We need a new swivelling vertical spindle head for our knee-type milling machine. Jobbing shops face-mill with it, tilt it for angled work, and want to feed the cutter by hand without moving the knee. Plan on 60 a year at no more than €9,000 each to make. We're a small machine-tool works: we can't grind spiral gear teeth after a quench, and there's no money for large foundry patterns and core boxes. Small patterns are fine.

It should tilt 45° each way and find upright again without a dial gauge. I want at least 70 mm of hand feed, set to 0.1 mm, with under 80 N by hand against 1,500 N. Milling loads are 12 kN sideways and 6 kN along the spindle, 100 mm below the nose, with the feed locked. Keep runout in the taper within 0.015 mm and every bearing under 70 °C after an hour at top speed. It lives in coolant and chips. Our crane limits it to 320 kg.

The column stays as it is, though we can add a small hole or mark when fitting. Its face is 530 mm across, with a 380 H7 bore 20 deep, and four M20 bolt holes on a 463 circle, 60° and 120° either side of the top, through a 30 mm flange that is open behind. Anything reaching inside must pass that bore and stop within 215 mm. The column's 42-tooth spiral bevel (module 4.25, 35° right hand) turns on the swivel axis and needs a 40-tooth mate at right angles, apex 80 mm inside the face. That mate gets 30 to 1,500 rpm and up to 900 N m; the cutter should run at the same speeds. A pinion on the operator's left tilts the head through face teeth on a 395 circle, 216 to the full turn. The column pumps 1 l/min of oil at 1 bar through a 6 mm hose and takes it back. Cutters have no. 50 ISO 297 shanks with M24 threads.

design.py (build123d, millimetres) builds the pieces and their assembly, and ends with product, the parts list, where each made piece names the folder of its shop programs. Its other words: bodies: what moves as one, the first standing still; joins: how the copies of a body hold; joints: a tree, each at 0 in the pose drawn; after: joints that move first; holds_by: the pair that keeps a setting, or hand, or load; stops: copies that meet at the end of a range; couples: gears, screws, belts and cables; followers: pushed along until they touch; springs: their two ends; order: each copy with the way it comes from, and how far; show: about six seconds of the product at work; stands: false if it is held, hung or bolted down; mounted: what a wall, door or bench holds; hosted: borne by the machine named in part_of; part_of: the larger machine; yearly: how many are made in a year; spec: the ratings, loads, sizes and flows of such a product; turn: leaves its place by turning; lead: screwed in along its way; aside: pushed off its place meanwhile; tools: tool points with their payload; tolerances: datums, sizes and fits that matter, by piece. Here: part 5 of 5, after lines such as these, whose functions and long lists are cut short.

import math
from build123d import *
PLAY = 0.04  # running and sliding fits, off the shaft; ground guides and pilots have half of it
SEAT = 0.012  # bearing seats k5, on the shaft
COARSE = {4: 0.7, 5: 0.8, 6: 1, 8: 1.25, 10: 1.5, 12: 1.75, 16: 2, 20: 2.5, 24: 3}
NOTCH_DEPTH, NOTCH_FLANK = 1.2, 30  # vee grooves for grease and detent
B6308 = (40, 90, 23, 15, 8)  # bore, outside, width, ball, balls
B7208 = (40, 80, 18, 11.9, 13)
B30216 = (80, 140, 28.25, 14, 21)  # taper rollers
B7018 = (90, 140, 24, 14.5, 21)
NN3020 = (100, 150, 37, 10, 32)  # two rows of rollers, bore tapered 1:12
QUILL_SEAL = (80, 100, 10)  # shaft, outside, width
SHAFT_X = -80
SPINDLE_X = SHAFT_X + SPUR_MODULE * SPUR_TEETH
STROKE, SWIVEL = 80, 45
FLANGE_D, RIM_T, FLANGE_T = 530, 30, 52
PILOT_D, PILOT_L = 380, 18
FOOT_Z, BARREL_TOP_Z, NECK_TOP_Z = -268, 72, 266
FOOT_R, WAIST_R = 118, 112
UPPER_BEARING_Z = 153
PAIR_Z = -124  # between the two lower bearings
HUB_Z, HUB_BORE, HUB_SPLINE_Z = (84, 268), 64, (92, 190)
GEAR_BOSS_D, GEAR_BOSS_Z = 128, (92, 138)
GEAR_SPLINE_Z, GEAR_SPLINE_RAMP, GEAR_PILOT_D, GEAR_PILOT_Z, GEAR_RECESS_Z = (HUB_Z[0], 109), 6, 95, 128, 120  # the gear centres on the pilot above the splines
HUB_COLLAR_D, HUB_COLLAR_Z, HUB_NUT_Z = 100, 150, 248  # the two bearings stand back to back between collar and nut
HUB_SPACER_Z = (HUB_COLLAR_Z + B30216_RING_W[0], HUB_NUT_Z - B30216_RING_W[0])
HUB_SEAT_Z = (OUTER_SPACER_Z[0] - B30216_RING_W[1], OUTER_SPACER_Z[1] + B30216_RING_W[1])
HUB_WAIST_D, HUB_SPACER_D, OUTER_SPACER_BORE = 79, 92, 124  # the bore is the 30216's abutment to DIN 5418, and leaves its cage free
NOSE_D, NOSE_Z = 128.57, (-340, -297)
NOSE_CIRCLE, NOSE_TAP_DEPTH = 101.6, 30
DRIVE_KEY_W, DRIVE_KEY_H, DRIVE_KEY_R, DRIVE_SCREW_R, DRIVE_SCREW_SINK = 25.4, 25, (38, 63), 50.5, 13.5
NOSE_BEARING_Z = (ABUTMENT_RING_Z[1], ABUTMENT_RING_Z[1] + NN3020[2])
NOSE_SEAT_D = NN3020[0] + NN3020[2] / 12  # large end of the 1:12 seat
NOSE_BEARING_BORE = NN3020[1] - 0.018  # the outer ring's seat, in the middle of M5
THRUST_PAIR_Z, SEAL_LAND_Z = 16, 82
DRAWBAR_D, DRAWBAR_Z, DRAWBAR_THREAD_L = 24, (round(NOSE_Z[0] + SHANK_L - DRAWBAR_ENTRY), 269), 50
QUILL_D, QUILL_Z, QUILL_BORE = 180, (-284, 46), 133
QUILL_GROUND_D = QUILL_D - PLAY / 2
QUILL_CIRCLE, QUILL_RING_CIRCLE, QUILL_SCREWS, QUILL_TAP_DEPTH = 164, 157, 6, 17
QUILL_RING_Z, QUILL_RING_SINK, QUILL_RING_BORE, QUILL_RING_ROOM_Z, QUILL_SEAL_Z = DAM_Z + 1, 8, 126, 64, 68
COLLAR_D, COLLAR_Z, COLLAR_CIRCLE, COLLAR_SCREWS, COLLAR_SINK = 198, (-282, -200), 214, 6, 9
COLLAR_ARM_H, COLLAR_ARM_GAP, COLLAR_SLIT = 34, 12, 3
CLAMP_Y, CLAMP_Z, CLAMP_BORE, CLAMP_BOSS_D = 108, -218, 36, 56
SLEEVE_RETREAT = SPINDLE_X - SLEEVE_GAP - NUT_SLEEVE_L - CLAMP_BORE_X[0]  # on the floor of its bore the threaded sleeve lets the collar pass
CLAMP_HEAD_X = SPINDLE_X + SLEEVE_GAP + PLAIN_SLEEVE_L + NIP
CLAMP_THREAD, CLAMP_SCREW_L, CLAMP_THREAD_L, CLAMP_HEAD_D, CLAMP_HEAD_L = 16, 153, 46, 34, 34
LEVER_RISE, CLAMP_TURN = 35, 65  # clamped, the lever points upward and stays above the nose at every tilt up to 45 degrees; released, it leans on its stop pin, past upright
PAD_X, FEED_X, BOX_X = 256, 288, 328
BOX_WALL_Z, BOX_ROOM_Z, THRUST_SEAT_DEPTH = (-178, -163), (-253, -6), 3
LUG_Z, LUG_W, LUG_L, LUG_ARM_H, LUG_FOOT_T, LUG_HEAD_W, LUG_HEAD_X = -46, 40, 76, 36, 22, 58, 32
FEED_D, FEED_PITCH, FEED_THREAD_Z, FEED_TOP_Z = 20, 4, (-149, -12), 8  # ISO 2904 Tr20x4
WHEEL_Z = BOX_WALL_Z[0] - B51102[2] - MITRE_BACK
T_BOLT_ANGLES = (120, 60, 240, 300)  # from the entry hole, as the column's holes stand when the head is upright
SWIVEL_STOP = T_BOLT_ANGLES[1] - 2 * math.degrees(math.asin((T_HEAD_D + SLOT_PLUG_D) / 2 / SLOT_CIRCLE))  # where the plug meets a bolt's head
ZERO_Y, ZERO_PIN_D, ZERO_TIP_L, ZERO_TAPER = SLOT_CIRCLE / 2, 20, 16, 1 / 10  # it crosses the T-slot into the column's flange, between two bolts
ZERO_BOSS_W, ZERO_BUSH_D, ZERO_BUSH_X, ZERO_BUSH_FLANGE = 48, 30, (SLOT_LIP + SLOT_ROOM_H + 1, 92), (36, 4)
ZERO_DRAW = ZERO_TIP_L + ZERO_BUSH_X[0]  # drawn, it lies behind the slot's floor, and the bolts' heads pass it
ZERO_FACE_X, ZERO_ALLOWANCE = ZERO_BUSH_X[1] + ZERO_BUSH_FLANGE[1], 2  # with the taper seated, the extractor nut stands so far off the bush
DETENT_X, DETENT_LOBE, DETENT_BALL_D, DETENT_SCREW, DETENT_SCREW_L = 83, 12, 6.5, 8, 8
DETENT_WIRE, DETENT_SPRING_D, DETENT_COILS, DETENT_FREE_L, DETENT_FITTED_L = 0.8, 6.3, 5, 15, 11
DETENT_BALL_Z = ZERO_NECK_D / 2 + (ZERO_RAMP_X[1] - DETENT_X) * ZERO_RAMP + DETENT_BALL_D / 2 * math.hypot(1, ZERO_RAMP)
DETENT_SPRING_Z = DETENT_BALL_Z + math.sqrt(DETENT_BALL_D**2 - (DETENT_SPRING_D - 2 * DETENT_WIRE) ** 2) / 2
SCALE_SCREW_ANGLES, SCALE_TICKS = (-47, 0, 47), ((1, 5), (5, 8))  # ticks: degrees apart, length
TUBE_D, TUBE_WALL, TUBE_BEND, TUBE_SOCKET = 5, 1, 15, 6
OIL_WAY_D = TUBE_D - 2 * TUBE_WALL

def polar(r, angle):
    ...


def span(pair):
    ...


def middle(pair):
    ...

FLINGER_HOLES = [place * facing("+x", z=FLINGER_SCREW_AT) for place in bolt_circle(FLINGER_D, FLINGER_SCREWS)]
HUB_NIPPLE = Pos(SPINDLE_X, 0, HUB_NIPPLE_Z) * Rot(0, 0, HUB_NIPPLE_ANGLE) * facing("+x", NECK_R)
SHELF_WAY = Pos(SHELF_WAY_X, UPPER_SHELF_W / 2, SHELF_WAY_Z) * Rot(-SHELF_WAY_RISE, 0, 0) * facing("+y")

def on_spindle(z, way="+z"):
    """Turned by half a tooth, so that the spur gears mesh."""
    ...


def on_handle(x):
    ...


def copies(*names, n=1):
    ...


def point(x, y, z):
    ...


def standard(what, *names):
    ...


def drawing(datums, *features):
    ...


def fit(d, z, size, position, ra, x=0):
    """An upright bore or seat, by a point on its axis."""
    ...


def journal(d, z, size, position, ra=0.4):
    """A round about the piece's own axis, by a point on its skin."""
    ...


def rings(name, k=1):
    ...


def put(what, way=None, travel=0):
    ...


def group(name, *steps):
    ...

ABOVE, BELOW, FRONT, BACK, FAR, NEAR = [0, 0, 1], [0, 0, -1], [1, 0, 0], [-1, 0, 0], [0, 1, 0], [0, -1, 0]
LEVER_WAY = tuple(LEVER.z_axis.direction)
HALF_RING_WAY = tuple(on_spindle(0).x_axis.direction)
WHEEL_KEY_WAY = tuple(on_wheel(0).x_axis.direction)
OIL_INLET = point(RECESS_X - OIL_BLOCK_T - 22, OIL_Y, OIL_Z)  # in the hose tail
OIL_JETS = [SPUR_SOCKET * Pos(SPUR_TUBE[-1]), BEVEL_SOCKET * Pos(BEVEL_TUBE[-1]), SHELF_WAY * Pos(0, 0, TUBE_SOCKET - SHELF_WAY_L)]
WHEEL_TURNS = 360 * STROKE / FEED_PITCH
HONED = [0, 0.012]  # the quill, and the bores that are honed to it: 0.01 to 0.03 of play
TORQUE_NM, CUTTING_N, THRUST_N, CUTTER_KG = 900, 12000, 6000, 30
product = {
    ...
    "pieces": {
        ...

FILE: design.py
        **standard("ISO7089 M20", "T-bolt washer"),
        **standard("DIN1587 M10", "Handwheel nut"),
        **standard("ISO7089 M10", "Handwheel washer"),
    },
    "bodies": {
        "column bolts": copies("T-bolt", "T-bolt washer", "T-bolt nut", n=4),
        # The clamp sleeves slide a few tenths and the collar's arms bend; the stop nuts, extractor nut, dial and drawbar turn when they are set
        "head": copies("Housing", "Tooth ring", "Slot plug", "Slot plug screw", "Zero pin bush", "Zero pin screw", "Detent spring", "Detent screw", "Angle scale", "Scale post", "Depth scale", "Lever stop pin",
                       "Bearing retainer", "Upper bearing outer ring", "Outer spacer", "Top gasket", "Top cover", "Spindle cap", "Ball oiler", "Clamp bearing housing washer",
                       "Grease cup", "Grease tube", "Inspection gasket", "Inspection cover", "Clamp collar", "Quill wiper", "Threaded clamp sleeve",
                       "Plain clamp sleeve", "Feed box", "Feed screw bush", "Screw guide", "Feed cover", "Oil distributor", "Hose tail", "Spur oil tube", "Bevel oil tube", "Bearing oil tube")
        + copies("Eye bolt", "Ring pin", "Lower bearing outer ring", "Hub bearing outer ring", "Sleeve set screw", "Thrust bearing housing washer", "Handwheel bush",
                 "Post screw", "Depth scale screw", "Distributor screw", n=2)
        + copies("Scale screw", n=3) + copies("Tooth ring screw", "Retainer screw", "Feed box screw", "Dowel", n=4) + copies("Inspection screw", n=5)
        + copies("Top cover screw", "Collar screw", "Feed cover screw", n=6) + copies("Grease nipple", n=5)[1:],
        "intermediate shaft": copies("Intermediate shaft", "Spur gear", "Gear circlip", "Spiral bevel gear", "Bevel spacer", "Bevel shim",
                                     "Shaft lock nut", "Upper bearing inner ring", "Bearing circlip") + copies("Spur gear key", "Lower bearing inner ring", n=2),
        "gear hub": copies("Gear hub", "Spindle gear", "Hub circlip", "Hub spacer", "Hub lock nut") + copies("Hub bearing inner ring", n=2),
        "quill": copies("Quill", "Quill plug", "Plug sealing ring", "Nose bearing outer ring", "Nose cap", "Guide O-ring", "Quill ring", "Quill seal", "Grease nipple", "Quill lug",
                        "Quill O-ring", "Feed nut", "Nut circlip", "Nut set screw", "Stop rod", "Depth indicator", "Indicator screw")
        + copies("Spindle bearing outer ring", "Lug screw", "Stop nut", n=2) + copies("Nose cap screw", "Quill ring screw", "Sealing ring", n=6),
        "spindle": copies("Spindle", "Abutment ring", "Nose bearing inner ring", "Long spacer", "Nose lock nut", "Nose flinger", "Spindle lock nut", "Drawbar", "Drawbar keeper")
        + copies("Drive key", "Drive key screw", "Adjusting half ring", "Half ring screw", "Spindle bearing inner ring", n=2) + copies("Flinger screw", n=3),
        "feed screw": copies("Feed screw", "Thrust collar", "Mitre gear", "Spring pin") + copies("Thrust bearing shaft washer", n=2),
        "handwheel": copies("Handwheel shaft", "Handwheel key", "Handwheel", "Handle pin", "Dial", "Dial thumb screw", "Handwheel washer", "Handwheel nut")
        + ["Mitre gear-2", "Spring pin-2"],
        "handle": ["Handle-1"],
        "clamp lever": copies("Clamp screw", "Clamp bearing shaft washer", "Clamp lever", "Ball knob", "Knob insert"),
        "zero pin": ["Zero pin-1", "Extractor nut-1", "Ball knob-2", "Knob insert-2"],
        "detent ball": ["Detent ball-1"],
    },
    "joins": [
        *[[copy, "Housing-1", "press"] for copy in copies("Zero pin bush", "Lever stop pin") + copies("Ring pin", n=2)],
        *[[copy, "Tooth ring-1", "press"] for copy in copies("Ring pin", n=2)],
        *[[copy, "Feed box-1", "press"] for copy in copies("Feed screw bush", "Screw guide") + copies("Dowel", n=4)],
        *[[copy, "Feed cover-1", "press"] for copy in copies("Handwheel bush", n=2)],
        *[[copy, "Oil distributor-1", "solder"] for copy in copies("Spur oil tube", "Bevel oil tube", "Bearing oil tube")],
        *[[copy, "Intermediate shaft-1", "press"] for copy in copies("Upper bearing inner ring") + copies("Lower bearing inner ring", n=2)],
        *[[copy, "Gear hub-1", "press"] for copy in copies("Hub bearing inner ring", n=2)],
        *[[copy, "Spindle-1", "press"] for copy in copies("Spindle bearing inner ring", n=2)],
        *[[copy, "Spindle-1", "clamp"] for copy in copies("Adjusting half ring", n=2)],
        *[[f"Spring pin-{k}", f"Mitre gear-{k}", "press"] for k in (1, 2)],
        ["Nose bearing outer ring-1", "Quill-1", "press"],
        ["Ball oiler-1", "Spindle cap-1", "press"],
        ["Grease tube-1", "Feed box-1", "glue"],
        ["Quill seal-1", "Quill ring-1", "press"],
        ["Feed nut-1", "Quill lug-1", "press"],
        ["Drawbar-1", "Spindle-1", "rests"],  # until it draws a holder in
    ],

    "joints": [
        {"name": "swivel", "type": "hinge", "on": "column bolts", "moves": "head", "at": point(0, 0, 0), "axis": FRONT, "range": [-SWIVEL_STOP, SWIVEL_STOP],
         "hosted": True, "after": {"zero pin": ZERO_DRAW}, "holds_by": ["T-bolt-1", "Housing-1"]},  # the pilot turns in the column's bore
        {"name": "input", "type": "hinge", "on": "head", "moves": "intermediate shaft", "at": point(SHAFT_X, 0, 0), "axis": ABOVE},
        {"name": "hub", "type": "hinge", "on": "head", "moves": "gear hub", "at": point(SPINDLE_X, 0, HUB_SEAT_Z[0]), "axis": ABOVE},
        {"name": "quill", "type": "slide", "on": "head", "moves": "quill", "at": point(SPINDLE_X, 0, LUG_Z), "axis": BELOW, "range": [0, STROKE]},
        {"name": "spindle", "type": "hinge", "on": "quill", "moves": "spindle", "at": point(SPINDLE_X, 0, NOSE_BEARING_Z[0]), "axis": ABOVE},
        {"name": "handwheel", "type": "hinge", "on": "head", "moves": "handwheel", "at": point(BOX_X, 0, WHEEL_Z), "axis": BACK, "range": [0, WHEEL_TURNS],
         "after": {"quill clamp": CLAMP_TURN}, "holds_by": ["Feed nut-1", "Feed screw-1"]},  # the screw locks itself
        {"name": "handle", "type": "hinge", "on": "handwheel", "moves": "handle", "at": tuple(on_handle(0).position), "axis": FRONT},
        {"name": "feed screw", "type": "hinge", "on": "head", "moves": "feed screw", "at": point(FEED_X, 0, BOX_WALL_Z[1]), "axis": ABOVE},
        {"name": "quill clamp", "type": "screw", "on": "head", "moves": "clamp lever", "at": point(CLAMP_HEAD_X, CLAMP_Y, CLAMP_Z), "axis": FRONT,
         "pitch": COARSE[CLAMP_THREAD], "range": [0, CLAMP_TURN]},  # it floats with its sleeves, which share its advance
        {"name": "zero pin", "type": "slide", "on": "head", "moves": "zero pin", "at": point(ZERO_BUSH_X[0], ZERO_Y, 0), "axis": FRONT, "range": [-ZERO_ALLOWANCE, ZERO_DRAW],
         "holds_by": ["Detent ball-1", "Zero pin-1"]},
        {"name": "detent", "type": "slide", "on": "head", "moves": "detent ball", "at": point(DETENT_X, ZERO_Y, DETENT_BALL_Z), "axis": ABOVE, "range": [-NOTCH_DEPTH, NOTCH_DEPTH]},
    ],
    "followers": [{"joint": "detent", "between": ["Detent ball-1", "Zero pin-1"], "toward": -1}],
    "springs": [{"copy": "Detent spring-1", "from": ["detent ball", point(DETENT_X, ZERO_Y, DETENT_SPRING_Z)],
                 "to": ["head", point(DETENT_X, ZERO_Y, DETENT_SPRING_Z + DETENT_FITTED_L)]}],
    "stops": [
        {"joint": "swivel", "at": SWIVEL_STOP, "between": ["T-bolt-2", "Slot plug-1"]},
        {"joint": "swivel", "at": -SWIVEL_STOP, "between": ["T-bolt-4", "Slot plug-1"]},
        {"joint": "quill", "at": 0, "between": ["Quill lug-1", "Housing-1"]},
        {"joint": "quill", "at": STROKE, "between": ["Stop nut-1", "Feed box-1"]},
        {"joint": "quill clamp", "at": CLAMP_TURN, "between": ["Clamp lever-1", "Lever stop pin-1"]},
        {"joint": "zero pin", "at": -ZERO_ALLOWANCE, "between": ["Extractor nut-1", "Zero pin bush-1"]},  # only off the column: on it, the taper seats first
        {"joint": "zero pin", "at": ZERO_DRAW, "between": ["Zero pin-1", "Zero pin screw-1"]},
    ],
    "couples": [
        {"follows": "hub", "drive": "input", "ratio": -1, "between": ["Spindle gear-1", "Spur gear-1"]},
        {"follows": "spindle", "drive": "hub", "ratio": 1, "between": ["Spindle-1", "Gear hub-1"]},
        {"follows": "feed screw", "drive": "handwheel", "ratio": 1, "between": ["Mitre gear-1", "Mitre gear-2"]},
        {"follows": "quill", "drive": "feed screw", "ratio": FEED_PITCH / 360, "between": ["Feed nut-1", "Feed screw-1"]},
    ],
    "tolerances": {
        "Housing": drawing([(0, 0, FLANGE_D / 2 - 8), (-PILOT_L / 2, 0, PILOT_D / 2)],
                           {"at": (-PILOT_L / 2, 0, PILOT_D / 2), "size": "h7"},
                           fit(QUILL_D, THRUST_PAIR_Z, HONED, 0.05, 0.4, SPINDLE_X),
                           fit(COLLAR_D, middle(COLLAR_Z), "H6", 0.06, 0.8, SPINDLE_X),  # bored in one holding with the quill's bore, and in line with it within 0.02
                           fit(B30216[1], middle(HUB_SEAT_Z), "H6", 0.05, 0.8, SPINDLE_X),
                           fit(B6308[1], UPPER_BEARING_Z, "H7", 0.05, 1.6, SHAFT_X),
                           fit(B7208[1], PAIR_Z, "H6", 0.05, 0.8, SHAFT_X)),
        "Quill": drawing([(0, QUILL_GROUND_D / 2, span(QUILL_Z) / 2), (QUILL_CIRCLE / 2, 0, 0)],
                         {"at": (0, QUILL_GROUND_D / 2, span(QUILL_Z) / 2), "size": HONED, "ra": 0.2},
                         fit(NOSE_BEARING_BORE, middle(NOSE_BEARING_Z) - QUILL_Z[0], "JS5", 0.015, 0.4),  # 150 M5
                         fit(B7018[1], THRUST_PAIR_Z - QUILL_Z[0], "H5", 0.015, 0.4)),
        "Clamp collar": drawing([(FOOT_R - 3, 0, FOOT_Z - COLLAR_Z[0]), (0, -QUILL_D / 2, span(COLLAR_Z) / 3)],
                                *[fit(QUILL_D, z, HONED, 0.015, 0.4) for z in (span(COLLAR_Z) / 3, span(COLLAR_Z) - COLLAR_ARM_H / 2)],
                                journal(COLLAR_D - PLAY, span(COLLAR_Z) / 3, "js5", 0.015, 0.8)),
        # the 7:24 taper is ground last, from the bearing seats: to class AT3, and true to them within 0.01
        "Spindle": drawing([(0, (B7018[0] + SEAT) / 2, THRUST_PAIR_Z - NOSE_Z[0]), (0, DRIVE_SCREW_R, 0)],
                           journal(B7018[0] + SEAT, THRUST_PAIR_Z - NOSE_Z[0], "js5", 0.016),
                           fit(middle((NOSE_SEAT_D, NN3020[0])), middle(NOSE_BEARING_Z) - NOSE_Z[0], "js5", 0.016, 0.4),
                           journal(NOSE_D, span(NOSE_Z) / 2, "h5", 0.02),
                           journal(QUILL_SEAL[0], QUILL_SEAL_Z - NOSE_Z[0], "h8", 0.05)),
        "Gear hub": drawing([(0, (B30216[0] + SEAT) / 2, HUB_SPACER_Z[0] - HUB_Z[0]), (0, HUB_SPACER_D / 2, HUB_COLLAR_Z - HUB_Z[0])],
                            *[journal(B30216[0] + SEAT, z - HUB_Z[0], "js5", 0.01) for z in HUB_SPACER_Z],
                            journal(GEAR_PILOT_D - PLAY / 2, middle((GEAR_PILOT_Z, GEAR_BOSS_Z[1])) - HUB_Z[0], "js5", 0.01)),
        "together": [["Housing", "Feed box"], ["Feed box", "Feed cover"], ["Housing", "Tooth ring"]],
    },
    "tools": [{"on": "Spindle-1", "at": point(SPINDLE_X, 0, NOSE_Z[0]), "payload_kg": CUTTER_KG}],
    "order": [
        put("Housing-1"),
        put("Tooth ring-1", BACK, 200),
        put(copies("Tooth ring screw", n=4), FRONT, 60),
        put(copies("Ring pin", n=2), BACK, 60),
        put("Zero pin bush-1", FRONT, 80),
        put("Lever stop pin-1", FRONT, 40),

        put("Spindle gear-1", BACK, 430),
        group("hub",
              put("Gear hub-1"),
              put(rings("Hub bearing", 1), ABOVE, 130),
              put("Hub spacer-1", ABOVE, 110),
              put("Outer spacer-1", ABOVE, 110),
              put(rings("Hub bearing", 2), ABOVE, 60),
              put("Hub lock nut-1", ABOVE, 40)),
        put("@hub", ABOVE, 200),
        put("Hub circlip-1", BELOW, 380),

        group("oil lines",
              put("Oil distributor-1"),
              put("Bearing oil tube-1", ABOVE, 30),
              put("Spur oil tube-1", ABOVE, 30),
              put("Bevel oil tube-1", NEAR, 30),
              put("Hose tail-1", BACK, 70)),
        {**put("@oil lines"), "path": [tuple(SHELF_WAY.z_axis.direction * (TUBE_SOCKET + 2)), [-220, 0, 0]]},
        put(copies("Distributor screw", n=2), BACK, 220),

        put("Threaded clamp sleeve-1", FRONT, 200),
        group("collar", put("Clamp collar-1"), put("Quill wiper-1", BELOW, 30)),
        {**put("@collar", BELOW, 90), "aside": {"Threaded clamp sleeve-1": [-SLEEVE_RETREAT, 0, 0]}},
        put(copies("Collar screw", n=6), BELOW, 50),
        put("Plain clamp sleeve-1", FRONT, 140),
        put(copies("Sleeve set screw", n=2), FAR, 60),

        group("spindle",
              put("Spindle-1"),
              *[put(f"{name}-{k}", [side * v for v in HALF_RING_WAY], 80) for name in ("Adjusting half ring", "Half ring screw") for k, side in ((1, 1), (2, -1))],
              put("Abutment ring-1", ABOVE, 550),
              put("Nose bearing inner ring-1", ABOVE, 550),
              put("Long spacer-1", ABOVE, 510),
              put("Nose lock nut-1", ABOVE, 330)),
        group("quill ring", put("Quill ring-1"), put("Quill seal-1", ABOVE, 30), put("Quill O-ring-1", BELOW, 20), put("Guide O-ring-1", ABOVE, 20)),
        group("nose cap", put("Nose cap-1"), put("Grease nipple-1", FRONT, 30)),
        group("quill",
              put("Quill-1"),
              put("Nose bearing outer ring-1", BELOW, 60),  # it has no ribs, and comes off its rollers
              put("@spindle", BELOW, 550),
              put(rings("Spindle bearing", 1), ABOVE, 280),
              put(rings("Spindle bearing", 2), ABOVE, 250),
              put("Spindle lock nut-1", ABOVE, 230),
              put("@quill ring", ABOVE, 230),
              put(copies("Sealing ring", n=6), ABOVE, 30),
              put(copies("Quill ring screw", n=6), ABOVE, 60),
              put("Drawbar-1", ABOVE, 540),
              put("Drawbar keeper-1", ABOVE, 50),
              put("@nose cap", BELOW, 80),
              put(copies("Nose cap screw", n=6), BELOW, 70),
              put("Nose flinger-1", BELOW, 50),
              *[put(f"Flinger screw-{k}", tuple((on_spindle(0) * hole).z_axis.direction), 30) for k, hole in enumerate(FLINGER_HOLES, 1)],
              put(copies("Drive key", n=2), BELOW, 40),
              put(copies("Drive key screw", n=2), BELOW, 60),
              put("Plug sealing ring-1", BACK, 40),
              put("Quill plug-1", BACK, 40)),
        put("@quill", BELOW, 570),
        put(copies("Clamp bearing housing washer", "Clamp bearing shaft washer"), FRONT, 40),
        put("Clamp screw-1", FRONT, 200),
        put("Clamp lever-1", LEVER_WAY, 60),
        put(["Ball knob-1", "Knob insert-1"], LEVER_WAY, 40),

        group("lug", put("Quill lug-1"), put("Feed nut-1", BELOW, 80), put("Nut circlip-1", ABOVE, 30), put("Nut set screw-1", FRONT, 30)),
        put("@lug", FRONT, 80),
        *[{**put(f"Lug screw-{k}"), "path": [[35, 0, 0], [0, 0, 3 * side], [80, 0, 0]]} for k, side in ((1, -1), (2, 1))],
        group("feed box", put("Feed box-1"), put("Feed screw bush-1", ABOVE, 210), put(["Dowel-1", "Dowel-2"], BACK, 30), put(["Dowel-3", "Dowel-4"], FRONT, 30)),
        put("@feed box", FRONT, 90),
        put("Grease nipple-2", NEAR, 20),
        put("Grease nipple-3", tuple(HUB_NIPPLE.z_axis.direction), 30),
        put(copies("Feed box screw", n=4), FRONT, 110),
        *[put([f"Thrust bearing housing washer-{k}", f"Thrust bearing shaft washer-{k}"], FRONT, 80) for k in (1, 2)],
        put("Thrust collar-1", FRONT, 80),
        put("Mitre gear-1", FRONT, 90),
        {**put("Feed screw-1", ABOVE, 230), "lead": FEED_PITCH, "at": point(FEED_X, 0, LUG_Z)},
        put("Spring pin-1", FRONT, 80),
        put("Grease tube-1", FAR, 50),
        put("Grease nipple-4", FAR, 20),
        group("screw guide", put("Screw guide-1"), put("Grease nipple-5", ABOVE, 20)),
        put("@screw guide", ABOVE, 40),
        put("Stop rod-1", ABOVE, 80),
        put("Stop nut-1", ABOVE, 50),
        put("Stop nut-2", ABOVE, 40),
        put("Depth indicator-1", ABOVE, 20),
        put("Indicator screw-1", ABOVE, 20),
        put("Scale post-1", FRONT, 40),
        put(copies("Post screw", n=2), ABOVE, 130),
        put("Depth scale-1", FRONT, 40),
        put(copies("Depth scale screw", n=2), FRONT, 40),
        group("handwheel shaft", put("Handwheel shaft-1"), put("Mitre gear-2", BACK, 40), put("Spring pin-2", WHEEL_KEY_WAY, 50)),
        group("handle", put("Handle-1"), put("Handle pin-1", FRONT, 80)),
        group("handwheel", put("Handwheel-1"), put("Dial-1", BACK, 40), put("Dial thumb screw-1", WHEEL_KEY_WAY, 60), put("@handle", FRONT, 30)),
        group("feed cover",
              put("Feed cover-1"),
              put("Handwheel bush-1", BACK, 30),
              put("Handwheel bush-2", FRONT, 40),
              put("@handwheel shaft", BACK, 110),
              put("Handwheel key-1", WHEEL_KEY_WAY, 60)),
        put("@feed cover", FRONT, 60),
        put(copies("Feed cover screw", n=6), FRONT, 50),
        put("@handwheel", FRONT, 80),
        put("Handwheel washer-1", FRONT, 80),
        put("Handwheel nut-1", FRONT, 80),

        put("Spiral bevel gear-1", BACK, 200),
        put("Spur gear-1", BACK, 220),
        put("Gear circlip-1", BACK, 180),  # slipped over the shaft as that comes down, then pushed up into its groove
        group("shaft",
              put("Intermediate shaft-1"),
              put("Spur gear key-1", FRONT, 40),
              put("Spur gear key-2", BACK, 40),
              put(rings("Upper bearing"), ABOVE, 50),
              put("Bearing circlip-1", ABOVE, 30)),
        put("@shaft", ABOVE, 460),
        put("Bevel spacer-1", BELOW, 110),
        put("Bevel shim-1", BELOW, 100),
        put(rings("Lower bearing", 1), BELOW, 100),
        put(rings("Lower bearing", 2), BELOW, 80),
        put("Shaft lock nut-1", BELOW, 60),
        put("Bearing retainer-1", BELOW, 60),
        put(copies("Retainer screw", n=4), BELOW, 70),

        put("Top gasket-1", ABOVE, 40),
        group("top cover", put("Top cover-1"), put("Grease cup-1", ABOVE, 30)),
        put("@top cover", ABOVE, 70),
        put(copies("Top cover screw", n=6), ABOVE, 60),
        put("Inspection gasket-1", FRONT, 40),
        put("Inspection cover-1", FRONT, 40),
        put(copies("Inspection screw", n=5), FRONT, 50),
        group("spindle cap", put("Spindle cap-1"), put("Ball oiler-1", ABOVE, 20)),
        put("@spindle cap", ABOVE, 40),
        put("Eye bolt-1", NEAR, 60),
        put("Eye bolt-2", FAR, 60),
        put("Angle scale-1", FAR, 110),
        *[put(f"Scale screw-{k}", [0, *polar(1, math.radians(angle))], 30) for k, angle in enumerate(SCALE_SCREW_ANGLES, 1)],
        *[{**put(f"T-bolt-{k}", BACK, 60), "turn": {"at": point(0, 0, 0), "axis": FRONT if angle > 180 else BACK, "angle": min(angle, 360 - angle)}}
          for k, angle in enumerate(T_BOLT_ANGLES, 1)],
        put("Slot plug-1", BACK, 40),
        put("Slot plug screw-1", BACK, 60),
        put(copies("T-bolt washer", n=4), BACK, 80),
        put(copies("T-bolt nut", n=4), BACK, 80),
        put("Zero pin-1", FRONT, 130),
        put("Zero pin screw-1", BELOW, 30),
        put("Extractor nut-1", FRONT, 50),
        put(["Ball knob-2", "Knob insert-2"], FRONT, 40),
        *[put(copy, ABOVE, 40) for copy in copies("Detent ball", "Detent spring", "Detent screw")],
    ],
    "show": [
        {"move": {"input": 360, "quill clamp": CLAMP_TURN, "zero pin": ZERO_DRAW}, "seconds": 1, "steady": True},
        {"move": {"input": 1080, "handwheel": WHEEL_TURNS}, "seconds": 2, "steady": True},
        {"move": {"swivel": SWIVEL}, "seconds": 1},
        {"move": {"input": 1620, "handwheel": 0}, "seconds": 1.5, "steady": True},
        {"move": {"swivel": 0}, "seconds": 1},
        {"move": {"input": 1800, "quill clamp": 0, "zero pin": 0}, "seconds": 0.5, "steady": True},
    ],
    "spec": {
        "grams": 280000,
        "rpm": 1500,
        "mates": [["Spindle-1", "BT50 spindle"], ["Spindle-1", f"PCD {NOSE_CIRCLE}"], ["Drawbar-1", f"M{DRAWBAR_D}"]],
        "work": [{"drive": "handwheel", "by": "hand", "out": "quill", "travel": STROKE, "newtons": 1500}],
        "flows": [{"of": "mineral oil", "bar": 1, "in": OIL_INLET, "out": point(*jet.position), "bore": OIL_WAY_D} for jet in OIL_JETS],
        "loads": [
            {"on": "Spindle-1", "newtons": CUTTING_N, "way": FAR, "at": point(SPINDLE_X, 0, NOSE_Z[0])},
            {"on": "Spindle-1", "newtons": THRUST_N, "way": ABOVE, "at": point(SPINDLE_X, 0, NOSE_Z[0])},
            {"joint": "input", "newton_metres": TORQUE_NM},
        ],
    },
}
